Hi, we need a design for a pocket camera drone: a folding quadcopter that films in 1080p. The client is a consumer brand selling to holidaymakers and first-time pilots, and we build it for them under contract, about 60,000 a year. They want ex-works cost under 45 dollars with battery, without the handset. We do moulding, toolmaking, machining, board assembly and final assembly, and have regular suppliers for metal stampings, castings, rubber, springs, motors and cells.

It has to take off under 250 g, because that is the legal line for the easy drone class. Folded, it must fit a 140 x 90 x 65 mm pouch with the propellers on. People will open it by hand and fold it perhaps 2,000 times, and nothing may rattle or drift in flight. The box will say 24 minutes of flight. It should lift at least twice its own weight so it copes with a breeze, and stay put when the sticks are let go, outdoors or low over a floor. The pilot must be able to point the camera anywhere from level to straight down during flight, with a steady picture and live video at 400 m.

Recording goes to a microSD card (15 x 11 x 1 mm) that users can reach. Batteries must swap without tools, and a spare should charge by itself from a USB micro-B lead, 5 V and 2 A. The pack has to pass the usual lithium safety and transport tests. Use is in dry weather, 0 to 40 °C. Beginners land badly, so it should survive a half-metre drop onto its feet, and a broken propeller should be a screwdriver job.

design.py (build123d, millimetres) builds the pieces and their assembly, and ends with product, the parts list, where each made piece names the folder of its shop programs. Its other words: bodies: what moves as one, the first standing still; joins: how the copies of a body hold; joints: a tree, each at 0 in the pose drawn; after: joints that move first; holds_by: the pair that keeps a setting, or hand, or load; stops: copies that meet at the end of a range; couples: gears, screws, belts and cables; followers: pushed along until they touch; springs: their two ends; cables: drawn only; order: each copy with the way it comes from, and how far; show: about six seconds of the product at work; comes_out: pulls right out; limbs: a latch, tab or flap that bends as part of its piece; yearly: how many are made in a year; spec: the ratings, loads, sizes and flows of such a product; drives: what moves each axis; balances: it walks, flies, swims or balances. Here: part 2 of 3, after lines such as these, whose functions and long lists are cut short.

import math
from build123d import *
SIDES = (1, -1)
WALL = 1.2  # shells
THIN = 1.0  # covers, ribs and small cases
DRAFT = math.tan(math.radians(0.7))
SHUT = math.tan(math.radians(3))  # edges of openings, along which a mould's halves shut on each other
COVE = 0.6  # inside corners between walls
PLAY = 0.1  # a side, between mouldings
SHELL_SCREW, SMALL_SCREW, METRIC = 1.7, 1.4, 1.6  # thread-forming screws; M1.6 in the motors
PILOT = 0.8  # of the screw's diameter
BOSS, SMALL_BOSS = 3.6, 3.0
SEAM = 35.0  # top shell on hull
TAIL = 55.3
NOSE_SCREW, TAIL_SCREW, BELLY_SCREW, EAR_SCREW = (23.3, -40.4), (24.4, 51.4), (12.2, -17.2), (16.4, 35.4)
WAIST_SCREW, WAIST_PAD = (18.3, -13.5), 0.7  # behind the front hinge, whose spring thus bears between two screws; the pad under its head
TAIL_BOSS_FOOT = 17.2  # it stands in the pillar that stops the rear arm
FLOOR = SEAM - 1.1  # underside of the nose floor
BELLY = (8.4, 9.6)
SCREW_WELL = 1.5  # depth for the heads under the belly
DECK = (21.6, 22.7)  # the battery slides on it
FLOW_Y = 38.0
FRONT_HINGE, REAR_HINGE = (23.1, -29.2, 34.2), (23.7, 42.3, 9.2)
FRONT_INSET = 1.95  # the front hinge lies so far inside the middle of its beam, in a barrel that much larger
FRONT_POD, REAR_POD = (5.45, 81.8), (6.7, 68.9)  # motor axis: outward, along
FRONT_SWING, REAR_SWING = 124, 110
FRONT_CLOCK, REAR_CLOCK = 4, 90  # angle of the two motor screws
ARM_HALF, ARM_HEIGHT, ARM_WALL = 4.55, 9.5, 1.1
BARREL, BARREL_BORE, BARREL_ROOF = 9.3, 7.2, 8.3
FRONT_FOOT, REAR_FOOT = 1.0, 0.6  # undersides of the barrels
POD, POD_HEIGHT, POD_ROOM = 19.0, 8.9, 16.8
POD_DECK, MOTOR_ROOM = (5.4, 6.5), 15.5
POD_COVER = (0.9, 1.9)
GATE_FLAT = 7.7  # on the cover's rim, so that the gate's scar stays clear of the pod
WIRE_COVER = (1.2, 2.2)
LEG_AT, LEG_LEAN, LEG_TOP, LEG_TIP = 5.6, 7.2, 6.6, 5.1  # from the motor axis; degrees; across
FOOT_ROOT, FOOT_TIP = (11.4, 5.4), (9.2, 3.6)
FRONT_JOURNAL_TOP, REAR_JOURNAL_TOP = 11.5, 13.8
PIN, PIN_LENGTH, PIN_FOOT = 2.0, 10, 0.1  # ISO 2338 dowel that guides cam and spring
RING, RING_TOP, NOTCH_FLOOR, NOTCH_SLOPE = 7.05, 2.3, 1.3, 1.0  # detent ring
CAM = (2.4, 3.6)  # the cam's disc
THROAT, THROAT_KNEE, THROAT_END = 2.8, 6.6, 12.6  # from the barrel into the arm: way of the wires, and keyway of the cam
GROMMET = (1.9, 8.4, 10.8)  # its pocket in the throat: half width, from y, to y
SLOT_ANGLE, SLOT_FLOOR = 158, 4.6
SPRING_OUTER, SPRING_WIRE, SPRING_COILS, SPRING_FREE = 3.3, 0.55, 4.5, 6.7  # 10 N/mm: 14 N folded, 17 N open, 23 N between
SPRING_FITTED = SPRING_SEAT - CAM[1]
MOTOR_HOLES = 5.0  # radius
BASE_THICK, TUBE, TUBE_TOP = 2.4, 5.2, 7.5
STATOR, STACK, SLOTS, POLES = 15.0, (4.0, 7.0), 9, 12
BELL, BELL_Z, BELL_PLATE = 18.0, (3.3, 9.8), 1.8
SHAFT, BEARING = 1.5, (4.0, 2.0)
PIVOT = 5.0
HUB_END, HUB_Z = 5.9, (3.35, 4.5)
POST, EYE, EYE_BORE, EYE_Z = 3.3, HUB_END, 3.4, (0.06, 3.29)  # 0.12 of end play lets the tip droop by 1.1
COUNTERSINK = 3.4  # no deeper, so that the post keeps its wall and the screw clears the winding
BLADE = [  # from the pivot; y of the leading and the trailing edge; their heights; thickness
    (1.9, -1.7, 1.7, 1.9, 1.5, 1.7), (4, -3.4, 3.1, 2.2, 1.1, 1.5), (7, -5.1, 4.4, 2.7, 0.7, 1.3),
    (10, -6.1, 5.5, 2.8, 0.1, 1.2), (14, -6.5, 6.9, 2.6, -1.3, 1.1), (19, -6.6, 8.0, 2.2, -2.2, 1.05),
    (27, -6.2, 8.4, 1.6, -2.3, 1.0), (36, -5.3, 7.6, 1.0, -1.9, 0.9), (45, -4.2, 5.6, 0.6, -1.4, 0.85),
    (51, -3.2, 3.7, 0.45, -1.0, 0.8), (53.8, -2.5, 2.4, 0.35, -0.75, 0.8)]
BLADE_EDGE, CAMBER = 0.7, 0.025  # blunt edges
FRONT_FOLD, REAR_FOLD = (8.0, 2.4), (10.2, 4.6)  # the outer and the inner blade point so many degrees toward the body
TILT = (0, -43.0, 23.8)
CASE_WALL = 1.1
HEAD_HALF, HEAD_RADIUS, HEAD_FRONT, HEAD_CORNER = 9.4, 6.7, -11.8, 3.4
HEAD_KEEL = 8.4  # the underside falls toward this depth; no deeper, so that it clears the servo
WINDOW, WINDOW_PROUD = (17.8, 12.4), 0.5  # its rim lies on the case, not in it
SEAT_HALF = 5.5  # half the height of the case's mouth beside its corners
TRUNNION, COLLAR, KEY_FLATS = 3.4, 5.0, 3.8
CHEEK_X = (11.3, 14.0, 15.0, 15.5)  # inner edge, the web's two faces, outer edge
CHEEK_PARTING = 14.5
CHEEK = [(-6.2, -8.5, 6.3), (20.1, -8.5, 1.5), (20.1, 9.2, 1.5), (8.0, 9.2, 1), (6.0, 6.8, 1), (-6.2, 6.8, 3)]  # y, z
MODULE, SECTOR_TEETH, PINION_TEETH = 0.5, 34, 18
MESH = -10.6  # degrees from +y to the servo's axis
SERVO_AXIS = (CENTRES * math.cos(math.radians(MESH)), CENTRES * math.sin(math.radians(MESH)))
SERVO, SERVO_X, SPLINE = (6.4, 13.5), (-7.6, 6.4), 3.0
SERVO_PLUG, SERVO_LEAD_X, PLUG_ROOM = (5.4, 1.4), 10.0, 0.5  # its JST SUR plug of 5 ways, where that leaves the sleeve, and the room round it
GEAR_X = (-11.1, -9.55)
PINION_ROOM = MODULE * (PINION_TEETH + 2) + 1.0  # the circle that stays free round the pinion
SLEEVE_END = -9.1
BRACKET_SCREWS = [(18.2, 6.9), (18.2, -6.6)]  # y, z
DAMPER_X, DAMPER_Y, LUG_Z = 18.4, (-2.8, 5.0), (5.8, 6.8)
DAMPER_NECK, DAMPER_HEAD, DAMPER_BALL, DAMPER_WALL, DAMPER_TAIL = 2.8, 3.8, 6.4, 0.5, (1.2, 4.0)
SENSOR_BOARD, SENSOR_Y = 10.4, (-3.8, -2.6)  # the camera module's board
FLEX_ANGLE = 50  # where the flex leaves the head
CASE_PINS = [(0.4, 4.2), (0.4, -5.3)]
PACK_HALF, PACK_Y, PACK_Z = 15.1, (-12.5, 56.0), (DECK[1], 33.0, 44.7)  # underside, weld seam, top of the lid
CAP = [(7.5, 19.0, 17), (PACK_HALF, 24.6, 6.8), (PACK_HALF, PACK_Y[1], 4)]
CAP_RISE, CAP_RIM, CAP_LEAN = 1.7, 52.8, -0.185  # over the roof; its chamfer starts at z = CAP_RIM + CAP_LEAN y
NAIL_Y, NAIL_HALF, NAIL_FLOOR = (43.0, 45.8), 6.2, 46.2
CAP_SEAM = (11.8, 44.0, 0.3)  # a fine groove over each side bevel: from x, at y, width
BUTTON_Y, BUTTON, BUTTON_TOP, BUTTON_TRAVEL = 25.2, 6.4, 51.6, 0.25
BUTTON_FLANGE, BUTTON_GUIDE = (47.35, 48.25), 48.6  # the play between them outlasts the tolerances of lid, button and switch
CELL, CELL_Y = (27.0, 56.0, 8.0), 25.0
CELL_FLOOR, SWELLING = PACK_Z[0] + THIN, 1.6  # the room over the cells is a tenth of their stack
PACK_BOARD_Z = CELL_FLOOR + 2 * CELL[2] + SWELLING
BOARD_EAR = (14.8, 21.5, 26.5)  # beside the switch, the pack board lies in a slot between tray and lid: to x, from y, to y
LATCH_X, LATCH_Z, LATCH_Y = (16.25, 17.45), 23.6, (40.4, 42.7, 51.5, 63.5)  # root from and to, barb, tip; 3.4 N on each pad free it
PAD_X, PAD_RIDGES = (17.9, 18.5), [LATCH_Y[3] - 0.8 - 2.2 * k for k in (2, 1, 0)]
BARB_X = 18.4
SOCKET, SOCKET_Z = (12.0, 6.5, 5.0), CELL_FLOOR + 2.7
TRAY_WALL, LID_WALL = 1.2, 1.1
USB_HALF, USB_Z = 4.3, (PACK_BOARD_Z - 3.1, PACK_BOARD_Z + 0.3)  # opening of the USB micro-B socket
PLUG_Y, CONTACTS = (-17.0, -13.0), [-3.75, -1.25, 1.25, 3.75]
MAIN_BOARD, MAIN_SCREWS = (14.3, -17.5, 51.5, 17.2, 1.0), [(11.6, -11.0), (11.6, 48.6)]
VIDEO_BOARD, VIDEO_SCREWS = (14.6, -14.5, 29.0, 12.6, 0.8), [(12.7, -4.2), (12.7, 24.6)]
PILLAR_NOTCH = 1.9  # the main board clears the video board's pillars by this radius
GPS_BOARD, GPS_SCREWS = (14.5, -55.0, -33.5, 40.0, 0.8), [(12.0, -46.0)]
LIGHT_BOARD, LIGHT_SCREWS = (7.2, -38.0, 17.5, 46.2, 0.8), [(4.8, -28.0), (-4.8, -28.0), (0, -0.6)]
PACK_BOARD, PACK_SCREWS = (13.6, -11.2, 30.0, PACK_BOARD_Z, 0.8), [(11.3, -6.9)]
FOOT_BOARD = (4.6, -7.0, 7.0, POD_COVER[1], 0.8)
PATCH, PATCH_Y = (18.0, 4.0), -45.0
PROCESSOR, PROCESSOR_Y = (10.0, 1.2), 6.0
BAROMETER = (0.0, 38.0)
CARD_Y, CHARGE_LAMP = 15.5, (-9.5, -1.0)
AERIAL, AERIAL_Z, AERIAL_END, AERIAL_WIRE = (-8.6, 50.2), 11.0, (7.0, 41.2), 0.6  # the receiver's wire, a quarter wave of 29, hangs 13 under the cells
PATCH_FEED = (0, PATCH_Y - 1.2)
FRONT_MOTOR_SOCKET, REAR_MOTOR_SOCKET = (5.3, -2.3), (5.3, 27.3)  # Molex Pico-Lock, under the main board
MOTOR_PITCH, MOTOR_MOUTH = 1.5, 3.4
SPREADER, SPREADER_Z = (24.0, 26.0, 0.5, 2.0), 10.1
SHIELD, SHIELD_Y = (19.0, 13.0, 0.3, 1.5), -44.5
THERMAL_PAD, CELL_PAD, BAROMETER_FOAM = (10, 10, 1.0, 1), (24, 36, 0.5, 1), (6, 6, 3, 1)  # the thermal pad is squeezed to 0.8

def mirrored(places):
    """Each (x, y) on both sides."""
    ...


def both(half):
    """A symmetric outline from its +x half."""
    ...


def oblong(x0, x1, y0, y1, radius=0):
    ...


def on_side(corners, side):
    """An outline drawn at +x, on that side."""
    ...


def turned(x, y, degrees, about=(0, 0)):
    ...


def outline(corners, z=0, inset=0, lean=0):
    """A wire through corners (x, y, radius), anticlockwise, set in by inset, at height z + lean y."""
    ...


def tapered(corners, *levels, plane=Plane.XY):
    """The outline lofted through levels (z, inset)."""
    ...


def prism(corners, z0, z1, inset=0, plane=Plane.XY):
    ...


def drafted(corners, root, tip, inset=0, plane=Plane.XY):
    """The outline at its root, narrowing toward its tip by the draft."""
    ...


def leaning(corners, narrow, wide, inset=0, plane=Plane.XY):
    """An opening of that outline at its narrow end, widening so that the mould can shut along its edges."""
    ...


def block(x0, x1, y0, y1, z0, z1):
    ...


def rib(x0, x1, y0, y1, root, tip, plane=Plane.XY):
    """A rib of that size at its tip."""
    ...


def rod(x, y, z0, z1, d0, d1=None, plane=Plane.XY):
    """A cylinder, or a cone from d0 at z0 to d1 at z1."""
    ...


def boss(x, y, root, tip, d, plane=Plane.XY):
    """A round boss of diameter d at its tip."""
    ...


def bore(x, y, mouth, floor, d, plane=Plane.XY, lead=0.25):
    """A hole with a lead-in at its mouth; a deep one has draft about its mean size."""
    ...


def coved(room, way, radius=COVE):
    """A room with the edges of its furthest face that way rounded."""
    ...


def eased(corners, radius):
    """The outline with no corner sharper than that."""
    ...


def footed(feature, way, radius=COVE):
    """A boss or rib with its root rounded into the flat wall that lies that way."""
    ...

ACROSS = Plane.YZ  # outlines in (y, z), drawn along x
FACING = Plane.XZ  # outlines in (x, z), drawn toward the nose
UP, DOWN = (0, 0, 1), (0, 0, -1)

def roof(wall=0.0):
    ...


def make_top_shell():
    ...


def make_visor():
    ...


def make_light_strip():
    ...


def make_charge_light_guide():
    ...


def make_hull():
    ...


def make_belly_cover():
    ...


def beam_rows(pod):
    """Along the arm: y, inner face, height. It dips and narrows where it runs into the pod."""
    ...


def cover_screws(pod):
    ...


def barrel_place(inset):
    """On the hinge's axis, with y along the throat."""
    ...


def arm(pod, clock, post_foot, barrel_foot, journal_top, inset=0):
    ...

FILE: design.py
def wire_cover(pod):  # the strip that closes the arm's channel
    (neck, _, _), (end, inner, _) = beam_rows(pod)[-2:]
    half = ARM_HALF - ARM_WALL - 0.12
    with BuildPart() as cover:
        add(prism([(-half, THROAT_END + 0.25, 0.5), (half, THROAT_END + 0.25, 0.5), (half, end, 0), (inner + ARM_HALF - half + 0.08, end, 0), (-half, neck - 0.3, 0)], *WIRE_COVER))
        add(prism(oblong(-THROAT / 2 + PLAY, THROAT / 2 - PLAY, GROMMET[1], THROAT_END + 2, 0.4), *WIRE_COVER))  # keeps the grommet in
        with Locations(pod):
            Cylinder(POD_ROOM / 2 + 0.3, 10, mode=Mode.SUBTRACT)
        with Locations(*cover_screws(pod)):
            Hole((SMALL_SCREW + 0.2) / 2, 10)
    return cover.part


def other_hand(part, plane=Plane.YZ):
    with BuildPart() as piece:
        add(part)
        mirror(about=plane, mode=Mode.REPLACE)
    return piece.part


def make_front_left_arm():
    return arm(FRONT_POD, FRONT_CLOCK, POD_COVER[1], FRONT_FOOT, FRONT_JOURNAL_TOP, FRONT_INSET)


def make_front_right_arm():
    return other_hand(make_front_left_arm())


def make_rear_right_arm():
    return arm(REAR_POD, REAR_CLOCK, FOOT_BOARD[3] + FOOT_BOARD[4], REAR_FOOT, REAR_JOURNAL_TOP)


def make_rear_left_arm():
    return other_hand(make_rear_right_arm())


def make_front_left_wire_cover():
    return wire_cover(FRONT_POD)


def make_front_right_wire_cover():
    return other_hand(wire_cover(FRONT_POD))


def make_rear_right_wire_cover():
    return wire_cover(REAR_POD)


def make_rear_left_wire_cover():
    return other_hand(wire_cover(REAR_POD))


LEG_LENGTH = FRONT_HINGE[2] / math.cos(math.radians(LEG_LEAN))
LEG_PLACE = Pos(0, LEG_AT, 0) * Rot(LEG_LEAN, 0, 0)  # the leg's own z is its axis, along which it leaves the mould
LEVEL = LEG_PLACE.inverse()
COVER_CENTRE = (LEVEL * Pos(0, 0, sum(POD_COVER) / 2)).position


def leg_form(wall=0.0):
    half = LEG_TOP / 2
    return tapered(oblong(-half, half, -half, half, 2.0), (-LEG_LENGTH - 1 + 2.1 * wall, wall + (LEG_TOP - LEG_TIP) / 2), (3.5, wall))


def make_leg():
    disc = rod(0, COVER_CENTRE.Y, -3, 5, POD_ROOM - 0.6) - block(GATE_FLAT, 9, -15, 9, -3, 5)  # it closes the pod from below
    with BuildPart() as leg:
        add(leg_form())
        add(LEVEL * block(-9, 9, -9, 19, -0.1, 9), mode=Mode.SUBTRACT)
        add(LEVEL * block(-9, 9, -9, 19, -50, -FRONT_HINGE[2]), mode=Mode.SUBTRACT)
        fillet(leg.faces().sort_by(Axis.Z)[0].edges(), 0.6)
        add(disc & (LEVEL * block(-9, 9, -9, 9, *POD_COVER) + (leg_form() & LEVEL * block(-9, 9, -9, 19, -1, POD_COVER[1] - 0.5))))
        for s in SIDES:  # two ribs bear on the motor's deck, between the screws
            add(rib(s * 2.0, s * 3.05, -7.6, 1.2, -1, 7) & LEVEL * block(-9, 9, -9, 9, POD_COVER[1] - 0.5, POD_DECK[0] - 0.05))
        add([rod(s * MOTOR_HOLES, COVER_CENTRE.Y, -3, 5, METRIC + 0.4) for s in SIDES], mode=Mode.SUBTRACT)
        add(tapered(oblong(-2.0, 2.0, -2.2, 1.4, 1.0), (-LEG_LENGTH + 1.3, 0.6), (6.5, 0)), mode=Mode.SUBTRACT)  # the antenna's room
    return leg.part


def foot_form(wall=0.0):
    tip, root = (oblong(-size[1] / 2, size[1] / 2, -size[0] / 2, size[0] / 2, 1.4) for size in (FOOT_TIP, FOOT_ROOT))
    return Solid.make_loft([outline(tip, 1.2 * wall - REAR_HINGE[2], 0.95 * wall), outline(root, POD_COVER[0] + wall, 0.95 * wall)])


def make_clear_foot():
    with BuildPart() as foot:
        add(foot_form())
        fillet(foot.faces().sort_by(Axis.Z)[0].edges(), 0.6)
        add(rod(0, 0, *POD_COVER, POD_ROOM - 0.3) - block(GATE_FLAT, 9, -9, 9, *POD_COVER))  # it closes the pod from below
        add([rod(s * MOTOR_HOLES, 0, *POD_COVER, METRIC + 0.3) for s in SIDES], mode=Mode.SUBTRACT)
        add(foot_form(THIN), mode=Mode.SUBTRACT)
    return foot.part


def make_hinge_cam():  # its ridge lies in a notch of the hinge seat, its lug in the barrel's throat
    low, top = CAM
    tip = NOTCH_FLOOR + 0.1
    half = lambda z: 0.25 + NOTCH_SLOPE * (z - NOTCH_FLOOR)
    with BuildPart() as cam:
        with BuildSketch(Plane.YZ):
            Polygon((-half(tip), tip), (half(tip), tip), (half(low), low), (-half(low), low), align=None)
        extrude(amount=5, both=True)
        Cylinder((RING - 0.3) / 2, 10, mode=Mode.INTERSECT)
        with BuildSketch(Plane.XY.offset(low)):
            Circle((RING - 0.1) / 2)
            with Locations((0, 3.6)):
                Rectangle(THROAT - 0.15, 2.0)
        extrude(amount=top - low)
        Hole((PIN + 0.2) / 2, 10)
    return cam.part


def make_wire_grommet():  # its pocket squeezes it onto the leads where they enter the hinge
    half, front, back = GROMMET
    with BuildPart() as grommet:
        add(block(-half - 0.2, half + 0.2, front, back, WIRE_COVER[1], BARREL_ROOF))
        add(block(-0.4, 0.4, front, back, SLOT_FLOOR, BARREL_ROOF), mode=Mode.SUBTRACT)
    return grommet.part


def make_hinge_spring():
    with BuildPart() as spring:
        with BuildSketch():
            Circle(SPRING_OUTER / 2)
            Circle(SPRING_OUTER / 2 - SPRING_WIRE, mode=Mode.SUBTRACT)
        extrude(amount=SPRING_FITTED)
    return spring.part


def make_hinge_pin():
    with BuildPart() as pin:
        add(rod(0, 0, 0, PIN_LENGTH, PIN))
        chamfer(pin.edges().filter_by(GeomType.CIRCLE), 0.2)
    return pin.part


# ---------------------------------------------------------------- propellers, and the bought motors

BEARING_Z = (1.0, TUBE_TOP - BEARING[1])


def make_motor_base():
    with BuildPart() as base:
        with BuildSketch():
            Circle(3.8)
            with PolarLocations(0, 2, angular_range=180):
                SlotCenterToCenter(2 * MOTOR_HOLES + 1.5, 3.6)
        extrude(amount=BASE_THICK)
        add(rod(0, 0, 0, TUBE_TOP, TUBE))
        add(rod(0, 0, 0, TUBE_TOP, 3.2), mode=Mode.SUBTRACT)
        add([rod(0, 0, 0, BEARING_Z[0] + BEARING[1], BEARING[0]), rod(0, 0, BEARING_Z[1], TUBE_TOP, BEARING[0])], mode=Mode.SUBTRACT)
        with PolarLocations(MOTOR_HOLES, 4):
            Hole(METRIC / 2, 10)
    return base.part


def make_motor_stator():
    with BuildPart() as stator:
        with BuildSketch(Plane.XY.offset(STACK[0])):
            Circle(STATOR / 2)
            Circle(STATOR / 2 - 0.6, mode=Mode.SUBTRACT)
            with PolarLocations(STATOR / 2, SLOTS, 180 / SLOTS):
                Rectangle(2, 1.1, mode=Mode.SUBTRACT)
            Circle(3.4)
            with PolarLocations(5.1, SLOTS):
                Rectangle(4.0, 1.2)
            Circle(TUBE / 2, mode=Mode.SUBTRACT)
        extrude(amount=STACK[1] - STACK[0])
    return stator.part


def make_motor_winding():
    middle = sum(STACK) / 2
    coil = prism(oblong(-1.3, 1.3, middle - 2.3, middle + 2.3, 1.1), 3.9, 6.7, plane=ACROSS) - prism(oblong(-0.6, 0.6, *STACK), 3, 8, plane=ACROSS)
    with BuildPart() as winding:
        with PolarLocations(0, SLOTS):
            add(coil)
        add(rod(0, 0, STACK[0] - 0.95, STACK[0] - 0.45, 9.0) - rod(0, 0, 0, 9, 7.6))  # the links from coil to coil
    return winding.part


def make_motor_bearing():
    with BuildPart() as bearing:
        add(rod(0, 0, 0, BEARING[1], BEARING[0]) - rod(0, 0, 0, BEARING[1], SHAFT))
        for z in (0, BEARING[1] - 0.15):  # the shields
            add(rod(0, 0, z, z + 0.15, 3.4) - rod(0, 0, z, z + 0.15, 2.2), mode=Mode.SUBTRACT)
    return bearing.part


def make_motor_ring():
    """The steel ring that carries the magnets' flux."""
    with BuildPart() as ring:
        add(rod(0, 0, *BELL_Z, BELL))
        chamfer(ring.edges().sort_by(Axis.Z)[-1], 0.25)
        Hole((BELL - 1.0) / 2, 20)
    return ring.part


def make_motor_bell():
    top = BELL_Z[1]
    with BuildPart() as bell:
        add(rod(0, 0, top - BELL_PLATE, top, BELL - 1.0))
        with BuildSketch(Plane.XY.offset(top)) as windows:  # between four spokes
            Circle(7.6)
            Circle(3.3, mode=Mode.SUBTRACT)
            Rectangle(BELL, 4.2, mode=Mode.SUBTRACT)
            Rectangle(2.0, BELL, mode=Mode.SUBTRACT)
            fillet(windows.vertices(), 0.6)
        extrude(amount=-BELL_PLATE, mode=Mode.SUBTRACT)
        with Locations((PIVOT, 0, top), (-PIVOT, 0, top)):
            Hole(METRIC / 2, BELL_PLATE)
        add(rod(0, 0, TUBE_TOP, top, 2.2))
        add(rod(0, 0, 0.1, top + HUB_Z[1] - 0.6, SHAFT))
        add(rod(0, 0, 0.5, 0.8, 3) - rod(0, 0, 0.5, 0.8, 1.2), mode=Mode.SUBTRACT)  # groove of the clip
    return bell.part


def make_motor_magnets():
    inner = STATOR / 2 + 0.2
    with BuildPart() as magnets:
        with BuildSketch(Plane.XY.offset(STACK[0] - 0.4)):
            Circle(BELL / 2 - 0.5)
            Circle(inner, mode=Mode.SUBTRACT)
            with PolarLocations(inner, POLES):
                Rectangle(1.2, 0.5, mode=Mode.SUBTRACT)
        extrude(amount=STACK[1] - STACK[0] + 0.8)
    return magnets.part


def make_motor_washer():
    """It bears on the inner ring only."""
    with BuildPart() as washer:
        add(rod(0, 0, 0.8, BEARING_Z[0], 2.2) - rod(0, 0, 0, 2, SHAFT))
    return washer.part


def make_motor_clip():
    with BuildPart() as clip:
        add(rod(0, 0, 0.5, 0.8, 3.0) - rod(0, 0, 0, 2, 1.2) - block(0, 2, -0.5, 0.5, 0, 0.8))
    return clip.part


def blade_line(row, side):
    """Points across a section of the blade: its top (side 1), its middle (0) or its underside (-1)."""
    x, lead, trail, lead_z, trail_z, thick = row
    points = []
    for along, bulge in ((0, 0), (0.3, 1), (0.65, 0.85), (1, 0)):
        half = (BLADE_EDGE + (thick - BLADE_EDGE) * bulge) / 2
        points.append(Vector(x, lead + (trail - lead) * along, lead_z + (trail_z - lead_z) * along + CAMBER * (trail - lead) * bulge + side * half))
    return points


def blade_section(row):
    top, under = blade_line(row, 1), blade_line(row, -1)[::-1]
    steps = [0, 0.3, 0.65, 1]
    return Wire([Edge.make_spline(top, parameters=steps), Edge.make_line(top[-1], under[0]),
                 Edge.make_spline(under, parameters=[1 - t for t in steps[::-1]]), Edge.make_line(under[-1], top[0])])


def make_blade_a():
    """For a rotor that turns clockwise, seen from above."""
    with BuildPart() as blade:
        add(Solid.make_loft([blade_section(row) for row in BLADE]))
        add(rod(0, 0, *EYE_Z, EYE))
        Hole(EYE_BORE / 2, 10)
    return blade.part


def make_blade_b():
    return other_hand(make_blade_a(), Plane.XZ)


def make_hub_bar():
    low, top = HUB_Z
    end = PIVOT + HUB_END / 2
    with BuildPart() as hub:
        plan = [(-end, -3.2, 2.7), (0, -2.0, 12), (end, -3.2, 2.7), (end, 3.2, 2.7), (0, 2.0, 12), (-end, 3.2, 2.7)]
        add(prism(plan, low, top))
        fillet(hub.faces().sort_by(Axis.Z)[-1].edges(), 0.25)
        add([rod(s * PIVOT, 0, 0, low, POST) for s in SIDES])
        with Locations((PIVOT, 0, top), (-PIVOT, 0, top)):
            CounterSinkHole((METRIC + 0.1) / 2, COUNTERSINK / 2, counter_sink_angle=90)
        add([rod(s * PIVOT, 0, top - 0.1, top, COUNTERSINK - 0.25, COUNTERSINK + 0.4) for s in SIDES], mode=Mode.SUBTRACT)
        add(rod(0, 0, low, top, SHAFT + 0.2), mode=Mode.SUBTRACT)
    return hub.part


# ---------------------------------------------------------------- camera

def head_form(side, wall=0.0):
    front, r = HEAD_FRONT - 2 * wall, HEAD_RADIUS
    lip = (HEAD_KEEL - r) * (HEAD_FRONT - front) / (r - HEAD_FRONT) - r  # on the line of the underside
    with BuildPart() as form:
        add(drafted([(front, lip, 0), (r, -HEAD_KEEL, r - 0.2), (r, r, r - 0.2), (front, r, 0)], 0, side * (HEAD_HALF - wall), wall, ACROSS))
        rim = form.faces().sort_by(Axis.X)[-(side > 0)].edges().sort_by(Axis.Y)[1:]
        fillet(rim, HEAD_CORNER - wall)
    return form.part


def flex_slot(side):
    return Rot(FLEX_ANGLE, 0, 0) * block(0, side * 3.0, 4.5, 8, -0.55, 0.55)


def window_seat(side):
    """The case's mouth, which takes the window's spigot."""
    return leaning(oblong(HEAD_FRONT - 1, HEAD_FRONT + 0.8, -SEAT_HALF, SEAT_HALF), side * (HEAD_HALF - HEAD_CORNER), 0, plane=ACROSS)


def camera_case(side):  # the half on that side
    with BuildPart() as case:
        add(head_form(side))
        add(rod(0, 0, side * (HEAD_HALF - 0.5), side * (CHEEK_X[0] - 0.15), COLLAR, plane=ACROSS) & block(-20, 20, -5, 5, *((-5, 5) if side > 0 else (-KEY_FLATS / 2, KEY_FLATS / 2))))
        add(rod(0, 0, side * HEAD_HALF, side * (CHEEK_X[1] - 0.6), TRUNNION, plane=ACROSS))
        add(rod(0, 0, side * (CHEEK_X[1] - 0.6), side * (CHEEK_X[1] - 0.3), TRUNNION, TRUNNION - 0.6, ACROSS))
        add(head_form(side, CASE_WALL), mode=Mode.SUBTRACT)
        add(rod(0, 0, side * 8, side * 12.3, 1.7, 1.4, ACROSS), mode=Mode.SUBTRACT)
        add([flex_slot(side), window_seat(side)], mode=Mode.SUBTRACT)
        for y0, y1 in ((SENSOR_Y[0] - 1.1, SENSOR_Y[0] - 0.07), (SENSOR_Y[1] + 0.07, SENSOR_Y[1] + 1.1)):  # slot of the camera module
            add(rib(y0, y1, -3.5, 3.5, side * (HEAD_HALF - 0.6), side * 4.4, ACROSS))
        for s in SIDES:  # two ledges grip the upper and the lower edge of its board
            ledge = drafted(oblong(SENSOR_Y[0] - 0.2, SENSOR_Y[1], s * SENSOR_BOARD / 2, s * 8), side * (HEAD_HALF - 0.6), side * 2.5, -DRAFT * (HEAD_HALF - 0.6 - SENSOR_BOARD / 2), ACROSS)
            add(ledge & head_form(side, CASE_WALL / 2))
        add([boss(y, z, side * 8.8, 0, 3.3, ACROSS) & head_form(side, CASE_WALL / 2) for y, z in CASE_PINS])
        for y, z in CASE_PINS:
            if side > 0:
                add(rod(y, z, 0, -2, 1.2, 1.1, ACROSS))
            else:
                add(bore(y, z, 0, -5, 1.25, ACROSS), mode=Mode.SUBTRACT)
    return case.part


def make_camera_case_left():
    return camera_case(1)


def make_camera_case_right():
    return camera_case(-1)


def make_camera_window():
    """Smoked, so that it looks black from outside."""
    face = -HEAD_FRONT
    with BuildPart() as window:
        add(prism(oblong(-WINDOW[0] / 2, WINDOW[0] / 2, -WINDOW[1] / 2, WINDOW[1] / 2, HEAD_CORNER - 0.3), face, face + WINDOW_PROUD, plane=FACING))
        end, corner = SEAT_HALF + CASE_WALL - SHUT * HEAD_CORNER, HEAD_CORNER + 0.1
        half = [(HEAD_HALF, -end, corner), (HEAD_HALF, end, corner), (0, end + SHUT * HEAD_HALF, 0)]
        spigot = half + [(-x, -z, r) for x, z, r in half]
        add(prism(spigot, face - 0.7, face, CASE_WALL + 0.05, FACING))
    return window.part


def make_camera_module():
    """It looks along z; the face of its board is z = 0."""
    half, back = SENSOR_BOARD / 2, SENSOR_Y[0] - SENSOR_Y[1]
    with BuildPart() as module:
        add(block(-half, half, -half, half, back, 0))
        add(block(-4.25, 4.25, -4.25, 4.25, 0, 3.6))
        add(rod(0, 0, 3.6, 6.9, 7.0))
        add(rod(0, 0, 6.2, 6.9, 2.2, 5.0), mode=Mode.SUBTRACT)
    return module.part

def gear_flanks(teeth, angle):
    """Points round one involute tooth that points along angle, with 0.12 of backlash in the pair."""
    pitch = MODULE * teeth / 2
    base, root = pitch * math.cos(math.radians(20)), pitch - 1.25 * MODULE
    roll = lambda r: math.tan(a := math.acos(min(base / r, 1))) - a
    half = lambda r: math.degrees((math.pi * MODULE / 2 - 0.06) / (2 * pitch) + roll(pitch) - roll(r))
    radii = [root + 2.25 * MODULE * k / 4 for k in range(5)]
    return [turned(r, 0, angle - half(r)) for r in radii], [turned(r, 0, angle + half(r)) for r in reversed(radii)]


def toothed(teeth, angles, closing=()):
    """A face in (y, z) with teeth at those angles, closed through further points."""
    flanks = [flank for angle in angles for flank in gear_flanks(teeth, angle)]
    with BuildSketch(ACROSS.offset(GEAR_X[0])) as face:
        with BuildLine():
            for flank, following in zip(flanks, flanks[1:] + [None]):
                Spline(*flank)
                Polyline(flank[-1], *([following[0]] if following else [*closing, flanks[0][0]]))
        make_face()
    return face.sketch


def make_tilt_sector():
    angles = [MESH + k * 360 / SECTOR_TEETH for k in range(-10, 3)]
    with BuildPart() as sector:
        extrude(toothed(SECTOR_TEETH, angles, [turned(3.9, 0, 75), turned(3.9, 0, 180)]), amount=GEAR_X[1] - GEAR_X[0], dir=(1, 0, 0))
        add(rod(0, 0, *GEAR_X, 8.0, plane=ACROSS))
        add(rod(0, 0, *GEAR_X, COLLAR - 0.04, plane=ACROSS) & block(-20, 20, -5, 5, -KEY_FLATS / 2 + 0.02, KEY_FLATS / 2 - 0.02), mode=Mode.SUBTRACT)
    return sector.part


def servo_spline(x0, x1, more=0.0):
    return rod(0, 0, x0, x1, SPLINE + 2 * more, plane=ACROSS) & block(-20, 20, -3, 3, -1.1 - more, 1.1 + more)


def make_tilt_pinion():
    angles = [MESH + 180 + (k + 0.5) * 360 / PINION_TEETH for k in range(PINION_TEETH)]
    with BuildPart() as pinion:
        extrude(toothed(PINION_TEETH, angles), amount=GEAR_X[1] - GEAR_X[0] + 0.2, dir=(1, 0, 0))
        add(servo_spline(-12, -9, -0.02), mode=Mode.SUBTRACT)
    return pinion.part


SERVO_PLAN = oblong(-SERVO[0] / 2, SERVO[0] / 2, -SERVO[0] / 2, SERVO[1] - SERVO[0] / 2, 0.6)


def make_servo_case():
    with BuildPart() as case:
        add(prism(SERVO_PLAN, *SERVO_X, plane=ACROSS))
        add(rod(0, 0, SERVO_X[0], SLEEVE_END + 0.1, SERVO[0] - 0.2, plane=ACROSS))
        add(rod(0, 0, SLEEVE_END, SERVO_X[0], SPLINE + 0.1, plane=ACROSS), mode=Mode.SUBTRACT)
    return case.part


def make_servo_output():
    with BuildPart() as output:
        add(servo_spline(GEAR_X[0], GEAR_X[1] + 0.2))
        add(rod(0, 0, GEAR_X[1] + 0.2, SERVO_X[0], SPLINE, plane=ACROSS))
    return output.part


def cheek(side):
    """A side plate of the camera bracket: a shallow tray with the trunnion's bearing and the dampers' lug."""
    inner, web, face, outer = (side * x for x in CHEEK_X)
    with BuildPart() as plate:
        add(tapered(CHEEK, (inner, 0.05), (side * CHEEK_PARTING, 0), (side * 15.2, 0.01), (outer, 0.25), plane=ACROSS))
        add(coved(drafted(eased(CHEEK, 2), inner, web, WALL, ACROSS), (side, 0, 0)), mode=Mode.SUBTRACT)
        add(prism(CHEEK, face, outer, 0.7, ACROSS), mode=Mode.SUBTRACT)
        add(footed(boss(0, 0, web, inner, 5.8, ACROSS), (side, 0, 0)))
        add(bore(0, 0, inner, web, TRUNNION + 0.2, ACROSS), mode=Mode.SUBTRACT)
        lug = [(14.6, DAMPER_Y[0] - 2.4, 0), (DAMPER_X + 2.6, DAMPER_Y[0] - 2.3, 2), (DAMPER_X + 2.6, DAMPER_Y[1] + 2.3, 2), (14.6, DAMPER_Y[1] + 2.4, 0)]
        add(prism(on_side(lug, side), 5, 8) & tapered(oblong(-20, 20, *LUG_Z), (side * 14.6, -0.04), (side * 21, 0.04), plane=ACROSS))
        add([rod(side * DAMPER_X, y, 5, 8, DAMPER_NECK) for y in DAMPER_Y], mode=Mode.SUBTRACT)
    return plate.part


def make_camera_bracket():  # the left cheek, and behind the head the servo's sleeve
    pocket = [(y + SERVO_AXIS[0], z + SERVO_AXIS[1], r) for y, z, r in SERVO_PLAN]
    web, depth = CHEEK_X[1], CHEEK_X[1] - SLEEVE_END
    at_servo = DRAFT * (SERVO_X[1] - SLEEVE_END) + 0.03
    with BuildPart() as bracket:
        add(cheek(1))
        sleeve = drafted(pocket, web, SLEEVE_END, -at_servo - THIN - DRAFT * depth, ACROSS)
        add([sleeve, footed(sleeve, (1, 0, 0)) & prism(CHEEK, CHEEK_X[0], web, WALL / 2, ACROSS)])
        add([boss(y, z, web, SLEEVE_END, SMALL_BOSS - 0.2, ACROSS) for y, z in BRACKET_SCREWS])
        add([rib(y - 2.8, y, z - 1.3, z + 1.3, web, SLEEVE_END, ACROSS) for y, z in BRACKET_SCREWS])
        add(coved(drafted(pocket, SLEEVE_END, web, -at_servo, ACROSS), (1, 0, 0), COVE - 0.1), mode=Mode.SUBTRACT)
        add(rib(SERVO_AXIS[0] - 3.6, SERVO_AXIS[0] + 3.6, SERVO_AXIS[1] + 2.4, SERVO_AXIS[1] + 3.4, web, SERVO_X[1], ACROSS))  # the servo's seat
        add([bore(y, z, SLEEVE_END, SLEEVE_END + 6, PILOT * SMALL_SCREW, ACROSS) for y, z in BRACKET_SCREWS], mode=Mode.SUBTRACT)
        add(servo_lead_hole(), mode=Mode.SUBTRACT)
    return bracket.part


def servo_lead_hole(top=12):
    half_x, half_y = (size / 2 + PLUG_ROOM for size in SERVO_PLUG)
    return prism(oblong(SERVO_LEAD_X - half_x, SERVO_LEAD_X + half_x, SERVO_AXIS[0] - half_y, SERVO_AXIS[0] + half_y, 0.8), SERVO_AXIS[1] + 9.5, top)


def make_bracket_cheek():
    web = -CHEEK_X[1]
    with BuildPart() as plate:
        add(cheek(-1))
        add([boss(y, z, web, SLEEVE_END, BOSS, ACROSS) for y, z in BRACKET_SCREWS])
        add(boss(*SERVO_AXIS, SLEEVE_END, -CHEEK_X[0], PINION_ROOM, ACROSS), mode=Mode.SUBTRACT)  # the lower boss is relieved for the pinion
        add(footed(boss(SERVO_AXIS[0], SERVO_AXIS[1] + 8, web, SERVO_X[0], 2.4, ACROSS), (-1, 0, 0), COVE - 0.2))  # holds the servo on its seat
        add(footed(boss(*SERVO_AXIS, web, GEAR_X[0] - 0.25, 4.4, ACROSS), (-1, 0, 0)))  # and the pinion on the servo
        add(rod(*SERVO_AXIS, GEAR_X[0], web, 2.4, plane=ACROSS), mode=Mode.SUBTRACT)
        add([rod(y, z, -16, SLEEVE_END, SMALL_SCREW + 0.06, SMALL_SCREW + 0.22, ACROSS) for y, z in BRACKET_SCREWS], mode=Mode.SUBTRACT)
        add([rod(y, z, -16, -CHEEK_X[2], 3.0, plane=ACROSS) for y, z in BRACKET_SCREWS], mode=Mode.SUBTRACT)
    return plate.part


def make_damper():  # a hollow ball of 20 Shore A between the bracket's lug and the nose floor, pulled in by its tail
    (low, lug), under, over = LUG_Z, FLOOR - TILT[2], SEAM - TILT[2]
    neck, head, ball, tail, middle = DAMPER_NECK / 2, DAMPER_HEAD / 2, DAMPER_BALL / 2, DAMPER_TAIL[0] / 2, (lug + under) / 2
    hollow, shoulder, end = neck - DAMPER_WALL, neck + 0.3, over + 1.7 + DAMPER_TAIL[1]
    with BuildPart() as damper:
        with BuildSketch(Plane.XZ):
            with BuildLine():
                Polyline((shoulder, under), (neck, under), (neck, over), (head, over), (head, over + 0.4), (tail, over + 1.7), (tail, end), (0, end),
                         (0, over + 0.9), (hollow, over + 0.2), (hollow, under - DAMPER_WALL), (shoulder - 0.15, under - DAMPER_WALL))
                ThreePointArc((shoulder - 0.15, under - DAMPER_WALL), (ball - DAMPER_WALL, middle), (shoulder - 0.15, lug + DAMPER_WALL))
                Polyline((shoulder - 0.15, lug + DAMPER_WALL), (hollow, lug + DAMPER_WALL), (hollow, low - 1.1), (neck - 0.1, low - 1.1), (head, low - 0.4), (head, low),
                         (neck, low), (neck, lug), (shoulder, lug))
                ThreePointArc((shoulder, lug), (ball, middle), (shoulder, under))
            make_face()
        revolve(axis=Axis.Z)
    return damper.part


# ---------------------------------------------------------------- battery

PACK_PLAN = both([(PACK_HALF, PACK_Y[0], 1.5), CAP[-1]])
SWITCH_Z, SWITCH_HEIGHT = PACK_BOARD[3] + PACK_BOARD[4], 4.3


def socket_window(y0=PACK_Y[0] - 1):
    return block(-SOCKET[0] / 2 + 0.6, SOCKET[0] / 2 - 0.6, y0, PACK_Y[0] + TRAY_WALL + 0.3, SOCKET_Z - 1.9, SOCKET_Z + 1.9)


def usb_slot(play=0.0):
    """The charging socket slides up it; a tongue of the tray closes it below."""
    return leaning(oblong(-USB_HALF, USB_HALF, PACK_Y[0] - 0.3, PACK_Y[0] + TRAY_WALL + 0.5), USB_Z[1], PACK_Z[1] - 1, play)


def ear_slot(side, play=0.0):
    """In the lid's wall: a tongue of the tray fills it up to the ear of the pack board."""
    return leaning(oblong(side * (PACK_HALF - 2), side * (PACK_HALF + 0.3), BOARD_EAR[1] - 0.6, BOARD_EAR[2] + 0.6), SWITCH_Z, PACK_Z[1] - 1, play)


def make_battery_tray():
    low, seam, _ = PACK_Z
    (inner, outer), (root, free, barb, tip) = LATCH_X, LATCH_Y
    ridges = [corner for y in PAD_RIDGES for corner in ((PAD_X[0], y - 0.8, 0), (PAD_X[1], y - 0.3, 0), (PAD_X[1], y + 0.3, 0), (PAD_X[0], y + 0.8, 0))]
    latch = [(PACK_HALF - 0.6, root, 0), (outer, root, 1), (outer, barb - 3, 0), (BARB_X, barb - 0.4, 0), (BARB_X, barb, 0), (outer, barb, 0),
             (outer, TAIL + 0.4, 0), (PAD_X[0], TAIL + 0.7, 0), *ridges, (inner, tip, 0.4), (inner, free, 0.5), (PACK_HALF - 0.6, free, 0)]
    with BuildPart() as tray:
        add(drafted(PACK_PLAN, seam, low))
        chamfer(tray.faces().sort_by(Axis.Z)[0].edges(), 0.4)
        add([drafted(on_side(latch, s), seam, LATCH_Z, -0.03) for s in SIDES])
        add(coved(drafted(eased(PACK_PLAN, 2), seam, CELL_FLOOR, TRAY_WALL), DOWN), mode=Mode.SUBTRACT)
        half, back = SOCKET[0] / 2 + 0.15 + TRAY_WALL, PACK_Y[0] + 2 * TRAY_WALL + SOCKET[1] + 0.2  # a fence holds the socket; its round stops short of the cells
        add(footed(rib(-half, half, PACK_Y[0] + THIN, back, CELL_FLOOR, SOCKET_Z + 2), DOWN, COVE / 2))
        add(drafted(oblong(-half, half, PACK_Y[0], back + 0.1), seam, CELL_FLOOR, TRAY_WALL), mode=Mode.SUBTRACT)
        # two posts and two tongues carry the pack board clear of the cells
        add([footed(boss(x, y, CELL_FLOOR, PACK_BOARD_Z, SMALL_BOSS + 0.2), DOWN) for x, y in mirrored(PACK_SCREWS)])
        add([rib(s * (x + 1), s * (PACK_HALF - 0.7), y - 0.55, y + 0.55, CELL_FLOOR, seam) for s in SIDES for x, y in PACK_SCREWS])
        add([bore(x, y, PACK_BOARD_Z, PACK_BOARD_Z - 8, PILOT * SMALL_SCREW) for x, y in mirrored(PACK_SCREWS)], mode=Mode.SUBTRACT)
        add([drafted(oblong(s * (PACK_HALF - TRAY_WALL), s * PACK_HALF, BOARD_EAR[1] - 2, BOARD_EAR[2] + 2), seam, PACK_BOARD_Z, -0.03) & ear_slot(s, PLAY) for s in SIDES])
        add(drafted(oblong(-USB_HALF - 1, USB_HALF + 1, PACK_Y[0], PACK_Y[0] + TRAY_WALL), seam, USB_Z[0], -0.03) & usb_slot(PLAY))
        add(socket_window(), mode=Mode.SUBTRACT)
    return tray.part


def lid_form(wall=0.0):
    """The lid with the tail cap that rises from it, or the room that lies wall inside."""
    _, seam, top = PACK_Z
    low, inset = seam - wall, wall - DRAFT * wall
    rim = CAP_RIM - 0.4 * wall
    bevel = Solid.make_loft([outline(both(CAP), rim + rise, rise + wall, CAP_LEAN) for rise in (-22, 3.4)], ruled=True)
    cap = (drafted(both(CAP), low, 54, inset) & bevel).solid()
    box = drafted(eased(both([PACK_PLAN[0], (PACK_HALF, 36, 0)]), wall and wall + 0.9), low, top - wall, inset)
    if wall:
        cap = cap.fillet(2 * COVE, [edge for edge in cap.edges() if abs(edge.center().Z - rim - CAP_LEAN * edge.center().Y) < 0.6])
        box = coved(box, UP)
    return (cap & Pos(0, 0, CAP_RISE - wall) * roof()) + box


def nail_notch(wall=0.0):
    front, back = NAIL_Y
    corners = [(-NAIL_HALF - 0.6, back, 0.2), (0, front - 2.4, 9), (NAIL_HALF + 0.6, back, 0.2)]
    return tapered([(x, y, r) for x, y, r in corners], (NAIL_FLOOR - wall, 0.1 - wall), (50, -0.1 - wall))


def cap_seam(side):
    inner, y, width = CAP_SEAM
    floor = lambda x: CAP_RIM + CAP_LEAN * y + PACK_HALF - x - width
    section = [(inner, floor(inner), 0), (PACK_HALF + 0.5, floor(PACK_HALF + 0.5), 0), (PACK_HALF + 0.5, 54, 0), (inner, 54, 0)]
    return prism(on_side(section, side), -y - width / 2, -y + width / 2, plane=FACING)


def make_battery_lid():
    top = PACK_Z[2]
    with BuildPart() as lid:
        add(lid_form())
        add(lid_form(LID_WALL) - nail_notch(LID_WALL), mode=Mode.SUBTRACT)
        add(nail_notch(), mode=Mode.SUBTRACT)
        add(boss(0, BUTTON_Y, 54, BUTTON_GUIDE, BUTTON + 2.0) & lid_form(THIN / 2))  # guide of the button
        add(rod(0, BUTTON_Y, 47, 54, BUTTON + 0.2), mode=Mode.SUBTRACT)
        add([ear_slot(s) for s in SIDES], mode=Mode.SUBTRACT)
        add(rod(*CHARGE_LAMP, top - 2, top, 1.4), mode=Mode.SUBTRACT)  # the charging light shows through it
        add([cap_seam(s) for s in SIDES], mode=Mode.SUBTRACT)
        add(usb_slot(), mode=Mode.SUBTRACT)
    return lid.part


def make_power_button():
    foot, (under, flange) = SWITCH_Z + SWITCH_HEIGHT, BUTTON_FLANGE
    face = Plane((0, 0, BUTTON_TOP), (1, 0, 0), (0, 0.12, 1))  # it follows the cap's slope
    with BuildPart() as button:
        add(rod(0, 0, flange, 53, BUTTON))
        split(bisect_by=face, keep=Keep.BOTTOM)
        chamfer(button.faces().sort_by(Axis.Z)[-1].edges(), 0.2)
        with BuildSketch(face):
            Circle(2.2)
            Circle(1.85, mode=Mode.SUBTRACT)
            with Locations((0, -1.7)):
                Rectangle(1.3, 2, mode=Mode.SUBTRACT)
                Rectangle(0.35, 1.7)
        extrude(amount=-0.2, mode=Mode.SUBTRACT)
        add(rod(0, 0, under, flange, BUTTON + 1.2))  # flange and stem
        add(rod(0, 0, under, BUTTON_TOP - 1.5, BUTTON - 1.8, BUTTON - 2.0), mode=Mode.SUBTRACT)
        add(boss(0, 0, BUTTON_TOP - 1.4, foot, 2.0))
    return button.part


def make_cell():
    with BuildPart() as cell:
        Box(*CELL, align=(Align.CENTER, Align.CENTER, Align.MIN))
        fillet(cell.edges().filter_by(Axis.Y), 1.2)
    return cell.part


def make_battery_socket():
    front = PACK_Y[0] + TRAY_WALL + 0.15
    with BuildPart() as socket:
        add(block(-SOCKET[0] / 2, SOCKET[0] / 2, front, front + SOCKET[1], CELL_FLOOR, SOCKET_Z + SOCKET[2] / 2))
        for x in CONTACTS:  # slots with a lead-in
            add(tapered(oblong(x - 0.3, x + 0.3, SOCKET_Z - 1.7, SOCKET_Z + 1.7), (-front, -0.4), (-front - 0.7, 0), (-front - 5, 0), plane=FACING), mode=Mode.SUBTRACT)
    return socket.part


def make_battery_plug():
    with BuildPart() as plug:
        add(block(-6.3, 6.3, *PLUG_Y, MAIN_BOARD[3] + MAIN_BOARD[4], SOCKET_Z + 3))
        add([block(x - 0.25, x + 0.25, PLUG_Y[1], PLUG_Y[1] + 5.5, SOCKET_Z - 1.5, SOCKET_Z + 1.5) for x in CONTACTS])
    return plug.part


def make_switch_body():
    with BuildPart() as body:
        Box(6, 6, 3.5, align=(Align.CENTER, Align.CENTER, Align.MIN))
        add([block(s * 3, s * 4.5, y - 0.35, y + 0.35, 0, 0.3) for s in SIDES for y in (-2.25, 2.25)])
        add(rod(0, 0, 2.5, 3.5, 3.6), mode=Mode.SUBTRACT)
    return body.part


def make_switch_button():
    with BuildPart() as button:
        add(rod(0, 0, 2.5 + BUTTON_TRAVEL, SWITCH_HEIGHT, 3.5))
    return button.part


# ---------------------------------------------------------------- boards and what lies on them

def board_outline(size, radius=1.5):
    half, front, back = size[:3]
    return oblong(-half, half, front, back, radius)


def pillar_notch(x, y):
    edge, floor = MAIN_BOARD[0], x - PILLAR_NOTCH
    return [(edge, y - PILLAR_NOTCH, 0.8), (floor, y - PILLAR_NOTCH, 1.5), (floor, y + PILLAR_NOTCH, 1.5), (edge, y + PILLAR_NOTCH, 0.8)]


MAIN_OUTLINE = both([(7.0, MAIN_BOARD[1], 1), (7.0, -14.6, 1), (MAIN_BOARD[0], -14.6, 1), *[corner for place in VIDEO_SCREWS for corner in pillar_notch(*place)],
                     (MAIN_BOARD[0], MAIN_BOARD[2], 1.5)])
PACK_OUTLINE = both([(PACK_BOARD[0], PACK_BOARD[1], 1), (PACK_BOARD[0], BOARD_EAR[1], 0.6), (*BOARD_EAR[:2], 0.3), (*BOARD_EAR[::2], 0.3),
                     (PACK_BOARD[0], BOARD_EAR[2], 0.6), (PACK_BOARD[0], PACK_BOARD[2], 1)])
GPS_OUTLINE, FOOT_OUTLINE = board_outline(GPS_BOARD, 3), board_outline(FOOT_BOARD, 3.5)
BOARD_HOLE = SMALL_SCREW + 0.2
FOOT_SCREWS = [(0, s * MOTOR_HOLES) for s in SIDES]


def bare_board(corners, thickness, holes, d=BOARD_HOLE):
    with BuildPart() as board:
        add(prism(corners, 0, thickness))
        with Locations(*holes):
            Hole(d / 2, 5)
    return board.part


def make_main_board():
    return bare_board(MAIN_OUTLINE, MAIN_BOARD[4], mirrored(MAIN_SCREWS))


def make_video_board():
    return bare_board(board_outline(VIDEO_BOARD), VIDEO_BOARD[4], mirrored(VIDEO_SCREWS))


def make_gps_board():
    return bare_board(GPS_OUTLINE, GPS_BOARD[4], mirrored(GPS_SCREWS))


def make_light_board():
    return bare_board(board_outline(LIGHT_BOARD), LIGHT_BOARD[4], LIGHT_SCREWS)


def make_pack_board():
    return bare_board(PACK_OUTLINE, PACK_BOARD[4], mirrored(PACK_SCREWS))


def make_foot_board():
    return bare_board(FOOT_OUTLINE, FOOT_BOARD[4], FOOT_SCREWS, METRIC + 0.2)


def centred(size):
    width, length, _, radius = size
    return oblong(-width / 2, width / 2, -length / 2, length / 2, radius)


def flat(width, length, thickness, radius):
    with BuildPart() as piece:
        with BuildSketch():
            RectangleRounded(width, length, radius)
        extrude(amount=thickness)
    return piece.part


def make_heat_spreader():
    return flat(*SPREADER)


def make_gps_shield():
    return flat(*SHIELD)


def make_thermal_pad():
    return flat(*THERMAL_PAD)


def make_cell_pad():
    return flat(*CELL_PAD)


def make_barometer_foam():
    return flat(*BAROMETER_FOAM)


def make_video_processor():
    return flat(PROCESSOR[0], PROCESSOR[0], PROCESSOR[1], 0.3)


def make_gps_patch():
    with BuildPart() as patch:
        add(flat(PATCH[0], PATCH[0], PATCH[1], 1.5))
        add(rod(0, PATCH_FEED[1] - PATCH_Y, PATCH[1], PATCH[1] + 0.3, 2.4))  # the feed pin's head
    return patch.part


def make_flow_camera():
    with BuildPart() as camera:
        add(block(-4.1, 4.1, -4.1, 4.1, 0, 4.2))
        add(rod(0, 0, -0.8, 0, 4.6))
        add(rod(0, 0, -0.8, -0.4, 3.0, 1.4), mode=Mode.SUBTRACT)
    return camera.part


def make_antenna():
    """A sleeve dipole, from its tip up."""
    with BuildPart() as antenna:
        add(rod(0, 0, 0, 13, 1.0))
        add(rod(0, 0, 13, 27, 2.6))
    return antenna.part


def make_receiver_antenna():
    """A bent wire that hangs from the main board."""
    (x, y), top = AERIAL, MAIN_BOARD[3]
    with BuildPart() as antenna:
        with BuildLine():
            FilletPolyline((x, y, top), (x, y, AERIAL_Z), (AERIAL_END[0], y, AERIAL_Z), (*AERIAL_END, AERIAL_Z), radius=2)
        with BuildSketch(Plane((x, y, top))):
            Circle(AERIAL_WIRE / 2)
        sweep()
    return antenna.part


def screw(d, length, head, height, pointed=True):
    """A pan-head screw with a cross recess; the head bears on z = 0."""
    with BuildPart() as part:
        add(rod(0, 0, 0, height, head))
        fillet(part.edges().sort_by(Axis.Z)[-1], 0.45 * height)
        point = 0.8 * d if pointed else 0.2
        add(rod(0, 0, 0, point - length, d))
        add(rod(0, 0, point - length, -length, d, 0.3 if pointed else d - 0.4))
        add(cross_recess(height, head), mode=Mode.SUBTRACT)
    return part.part


def cross_recess(top, head):
    wing = tapered(oblong(-0.27 * head, 0.27 * head, -0.2, 0.2), (top - 0.6, 0.06), (top + 0.1, 0))
    return wing + Rot(0, 0, 90) * wing


def make_shell_screw():
    return screw(SHELL_SCREW, 6, 3.2, 1.4)


def make_small_screw():
    return screw(SMALL_SCREW, 4, 2.7, 1.15)


def make_cover_screw():
    return screw(SMALL_SCREW, 5, 2.7, 1.15)


def make_bracket_screw():
    return screw(SMALL_SCREW, 10, 2.7, 1.15)


def make_motor_screw():
    return screw(METRIC, 8, 3.2, 1.3, pointed=False)


def make_blade_screw():
    """ISO 7046; the top of the head is z = 0."""
    with BuildPart() as part:
        add(rod(0, 0, 0, -0.7, 3.0, METRIC))
        add(rod(0, 0, -0.7, -6, METRIC))
        add(cross_recess(0, 3.0), mode=Mode.SUBTRACT)
    return part.part


# ---------------------------------------------------------------- where things stand

class Corner:
    """One of the four arms, with the places of all that it carries."""

    def __init__(self, name, number, front, side):
        self.name, self.number, self.front, self.side = name, number, front, side
        x, y, z = FRONT_HINGE if front else REAR_HINGE
        self.hand = side if front else -side  # 1: the pod lies on the arm's +x side
        self.pod, self.clock = (FRONT_POD, FRONT_CLOCK) if front else (REAR_POD, REAR_CLOCK)
        self.inset, self.journal_top = (FRONT_INSET, FRONT_JOURNAL_TOP) if front else (0, REAR_JOURNAL_TOP)
        socket_x, socket_y = FRONT_MOTOR_SOCKET if front else REAR_MOTOR_SOCKET
        self.socket, self.facing = (side * socket_x, socket_y), -1 if front else 1  # its mouth faces that way along y
        self.root = Pos(side * (x + self.inset), y, z) * Rot(0, 0, 0 if front else 180)
        self.hinge = self.root * barrel_place(self.hand * self.inset)
        self.swing = -self.hand * (FRONT_SWING if front else REAR_SWING)
        centre = self.root * Pos(self.hand * self.pod[0], self.pod[1], 0)
        self.cover = centre * Rot(0, 0, self.hand * self.clock)
        self.stator = centre * Pos(0, 0, POD_DECK[1]) * Rot(0, 0, self.clock % 90 if self.hand > 0 else 90 - self.clock % 90)
        self.rotor = Pos(self.stator.position)
        self.hub = self.rotor * Pos(0, 0, BELL_Z[1])
        self.pivots = [self.hub * Pos(s * side * PIVOT, 0, 0) for s in SIDES]  # outer, inner
        self.headings = [-90 - side * a for a in FRONT_FOLD] if front else [90 + side * a for a in REAR_FOLD]
        self.blades = [pivot * Rot(0, 0, heading) for pivot, heading in zip(self.pivots, self.headings)]

    def point(self, x, y, z):
        """A point given in the arm's own coordinates."""
        return [round(v, 2) for v in (self.root * Pos(self.hand * x, y, z)).position]

    def in_barrel(self, x, y, z):
        """A point given from the hinge's axis, with y along the throat."""
        return [round(v, 2) for v in (self.hinge * Pos(self.hand * x, y, z)).position]

    def pole(self, k):
        """The x of phase A, B or C in this motor's socket."""
        return self.socket[0] + self.facing * MOTOR_PITCH * (k - 1)

    def opening(self, k):
        """The turn that brings blade k in line with the hub bar."""
        radial = 0 if self.side * SIDES[k] > 0 else 180
        return round((radial - self.headings[k] + 180) % 360 - 180, 1)


CORNERS = [Corner("front left", 1, True, 1), Corner("front right", 2, True, -1), Corner("rear left", 3, False, 1), Corner("rear right", 4, False, -1)]
FRONT, REAR = CORNERS[:2], CORNERS[2:]
CAMERA, SERVO_PLACE = Pos(TILT), Pos(TILT) * Pos(0, *SERVO_AXIS)
UPWARD = Rot(180, 0, 0)  # a screw that is driven from below
ANTENNA = LEG_PLACE * Pos(0, -0.3, 2 - LEG_LENGTH)

if __name__ == "__main__":
    shell_screw, small_screw, cover_screw = make_shell_screw(), make_small_screw(), make_cover_screw()
    motor_screw, blade_screw, bracket_screw = make_motor_screw(), make_blade_screw(), make_bracket_screw()
    base, stator, winding, bearing = make_motor_base(), make_motor_stator(), make_motor_winding(), make_motor_bearing()
    bell, ring, magnets, clip, hub = make_motor_bell(), make_motor_ring(), make_motor_magnets(), make_motor_clip(), make_hub_bar()
    blade_a, blade_b, leg, foot, foot_board = make_blade_a(), make_blade_b(), make_leg(), make_clear_foot(), make_foot_board()
    pin, cam, spring, damper = make_hinge_pin(), make_hinge_cam(), make_hinge_spring(), make_damper()
    cell, antenna, grommet, washer = make_cell(), make_antenna(), make_wire_grommet(), make_motor_washer()
    assembly = Compound(children=[
        Pos() * make_top_shell(),  # Top shell-1
        Pos() * make_hull(),  # Hull-1
        Pos() * make_belly_cover(),  # Belly cover-1
        Pos() * make_visor(),  # Visor-1
        Pos() * make_light_strip(),  # Light strip-1
        Pos() * make_charge_light_guide(),  # Charge light guide-1
        CORNERS[0].root * make_front_left_arm(),  # Front left arm-1
        CORNERS[1].root * make_front_right_arm(),  # Front right arm-1
        CORNERS[2].root * make_rear_left_arm(),  # Rear left arm-1
        CORNERS[3].root * make_rear_right_arm(),  # Rear right arm-1
        CORNERS[0].root * make_front_left_wire_cover(),  # Front left wire cover-1
        CORNERS[1].root * make_front_right_wire_cover(),  # Front right wire cover-1
        CORNERS[2].root * make_rear_left_wire_cover(),  # Rear left wire cover-1
        CORNERS[3].root * make_rear_right_wire_cover(),  # Rear right wire cover-1
        *[c.cover * LEG_PLACE * leg for c in FRONT],  # Leg
        *[c.cover * ANTENNA * antenna for c in FRONT],  # Antenna
        *[c.cover * foot for c in REAR],  # Clear foot
        *[c.cover * Pos(0, 0, FOOT_BOARD[3]) * Rot(0, 0, -c.hand * REAR_CLOCK) * foot_board for c in REAR],  # Foot board
        *[c.hinge * Pos(0, 0, PIN_FOOT) * pin for c in CORNERS],  # Hinge pin
        *[c.hinge * cam for c in CORNERS],  # Hinge cam
        *[c.hinge * Pos(0, 0, CAM[1]) * spring for c in CORNERS],  # Hinge spring
        *[c.root * grommet for c in CORNERS],  # Wire grommet
        *[c.stator * base for c in CORNERS],  # Motor base
        *[c.stator * stator for c in CORNERS],  # Motor stator
        *[c.stator * winding for c in CORNERS],  # Motor winding
        *[c.stator * Pos(0, 0, z) * bearing for c in CORNERS for z in BEARING_Z],  # Motor bearing
        *[c.rotor * bell for c in CORNERS],  # Motor bell
        *[c.rotor * ring for c in CORNERS],  # Motor ring
        *[c.rotor * magnets for c in CORNERS],  # Motor magnets
        *[c.rotor * clip for c in CORNERS],  # Motor clip
        *[c.rotor * washer for c in CORNERS],  # Motor washer
        *[c.hub * hub for c in CORNERS],  # Hub bar
        *[place * blade_a for c in CORNERS if c.hand > 0 for place in c.blades],  # Blade A
        *[place * blade_b for c in CORNERS if c.hand < 0 for place in c.blades],  # Blade B
        *[place * Pos(0, 0, HUB_Z[1] - (COUNTERSINK - 3) / 2) * blade_screw for c in CORNERS for place in c.pivots],  # Blade screw
        *[c.cover * Pos(s * MOTOR_HOLES, 0, POD_COVER[0]) * UPWARD * motor_screw for c in CORNERS for s in SIDES],  # Motor screw
        *[c.root * Pos(x, y, WIRE_COVER[0]) * UPWARD * cover_screw for c in CORNERS for x, y in cover_screws(c.pod)],  # Cover screw
        CAMERA * make_camera_case_left(),  # Camera case left-1
        CAMERA * make_camera_case_right(),  # Camera case right-1
        CAMERA * make_camera_window(),  # Camera window-1
        CAMERA * Pos(0, SENSOR_Y[0], 0) * Rot(90, 0, 0) * make_camera_module(),  # Camera module-1
        CAMERA * make_tilt_sector(),  # Tilt sector-1
        CAMERA * make_camera_bracket(),  # Camera bracket-1
        CAMERA * make_bracket_cheek(),  # Bracket cheek-1
        SERVO_PLACE * make_servo_case(),  # Servo case-1
        SERVO_PLACE * make_servo_output(),  # Servo output-1
        SERVO_PLACE * make_tilt_pinion(),  # Tilt pinion-1
        *[CAMERA * Pos(-CHEEK_X[2], y, z) * Rot(0, -90, 0) * bracket_screw for y, z in BRACKET_SCREWS],  # Bracket screw
        *[CAMERA * Pos(s * DAMPER_X, y, 0) * damper for s in SIDES for y in DAMPER_Y],  # Damper
        Pos() * make_battery_tray(),  # Battery tray-1
        Pos() * make_battery_lid(),  # Battery lid with tail cap-1
        Pos(0, BUTTON_Y, 0) * make_power_button(),  # Power button-1
        *[Pos(0, CELL_Y, CELL_FLOOR + k * CELL[2]) * cell for k in range(2)],  # Cell
        Pos(0, 16, CELL_FLOOR + 2 * CELL[2]) * make_cell_pad(),  # Cell pad-1
        Pos(0, 0, PACK_BOARD[3]) * make_pack_board(),  # Pack board-1
        Pos(0, BUTTON_Y, SWITCH_Z) * make_switch_body(),  # Switch body-1
        Pos(0, BUTTON_Y, SWITCH_Z) * make_switch_button(),  # Switch button-1
        Pos() * make_battery_socket(),  # Battery socket-1
        Pos() * make_battery_plug(),  # Battery plug-1
        Pos(0, 0, MAIN_BOARD[3]) * make_main_board(),  # Main board-1
        Pos() * make_receiver_antenna(),  # Receiver antenna-1
        Pos(*BAROMETER, DECK[0] - BAROMETER_FOAM[2]) * make_barometer_foam(),  # Barometer foam-1
        Pos(0, 0, VIDEO_BOARD[3]) * make_video_board(),  # Video board-1
        Pos(0, PROCESSOR_Y, VIDEO_BOARD[3] - PROCESSOR[1]) * make_video_processor(),  # Video processor-1
        Pos(0, PROCESSOR_Y, SPREADER_Z + SPREADER[2]) * make_thermal_pad(),  # Thermal pad-1
        Pos(0, PROCESSOR_Y, SPREADER_Z) * make_heat_spreader(),  # Heat spreader-1
        Pos(0, FLOW_Y, BELLY[1]) * make_flow_camera(),  # Flow camera-1
        Pos(0, 0, GPS_BOARD[3]) * make_gps_board(),  # GPS board-1
        Pos(0, PATCH_Y, GPS_BOARD[3] + GPS_BOARD[4]) * make_gps_patch(),  # GPS patch-1
        Pos(0, SHIELD_Y, SEAM) * make_gps_shield(),  # GPS shield-1
        Pos(0, 0, LIGHT_BOARD[3]) * make_light_board(),  # Light board-1

        *[Pos(x, y, FLOOR) * UPWARD * shell_screw for x, y in mirrored([NOSE_SCREW])],  # Shell screw
        *[Pos(x, y, TAIL_BOSS_FOOT - WALL) * UPWARD * shell_screw for x, y in mirrored([TAIL_SCREW])],  # Shell screw
        *[Pos(x, y, BELLY[0] + SCREW_WELL) * UPWARD * shell_screw for x, y in mirrored([BELLY_SCREW])],  # Shell screw
        *[Pos(x, y, BELLY[0]) * UPWARD * shell_screw for x, y in mirrored([EAR_SCREW])],  # Shell screw
        *[Pos(x, y, FLOOR - WAIST_PAD) * UPWARD * shell_screw for x, y in mirrored([WAIST_SCREW])],  # Shell screw
        *[Pos(x, y, LIGHT_BOARD[3]) * UPWARD * small_screw for x, y in LIGHT_SCREWS],  # Board screw
        *[Pos(x, y, GPS_BOARD[3] + GPS_BOARD[4]) * small_screw for x, y in mirrored(GPS_SCREWS)],  # Board screw
        *[Pos(x, y, MAIN_BOARD[3]) * UPWARD * small_screw for x, y in mirrored(MAIN_SCREWS)],  # Board screw
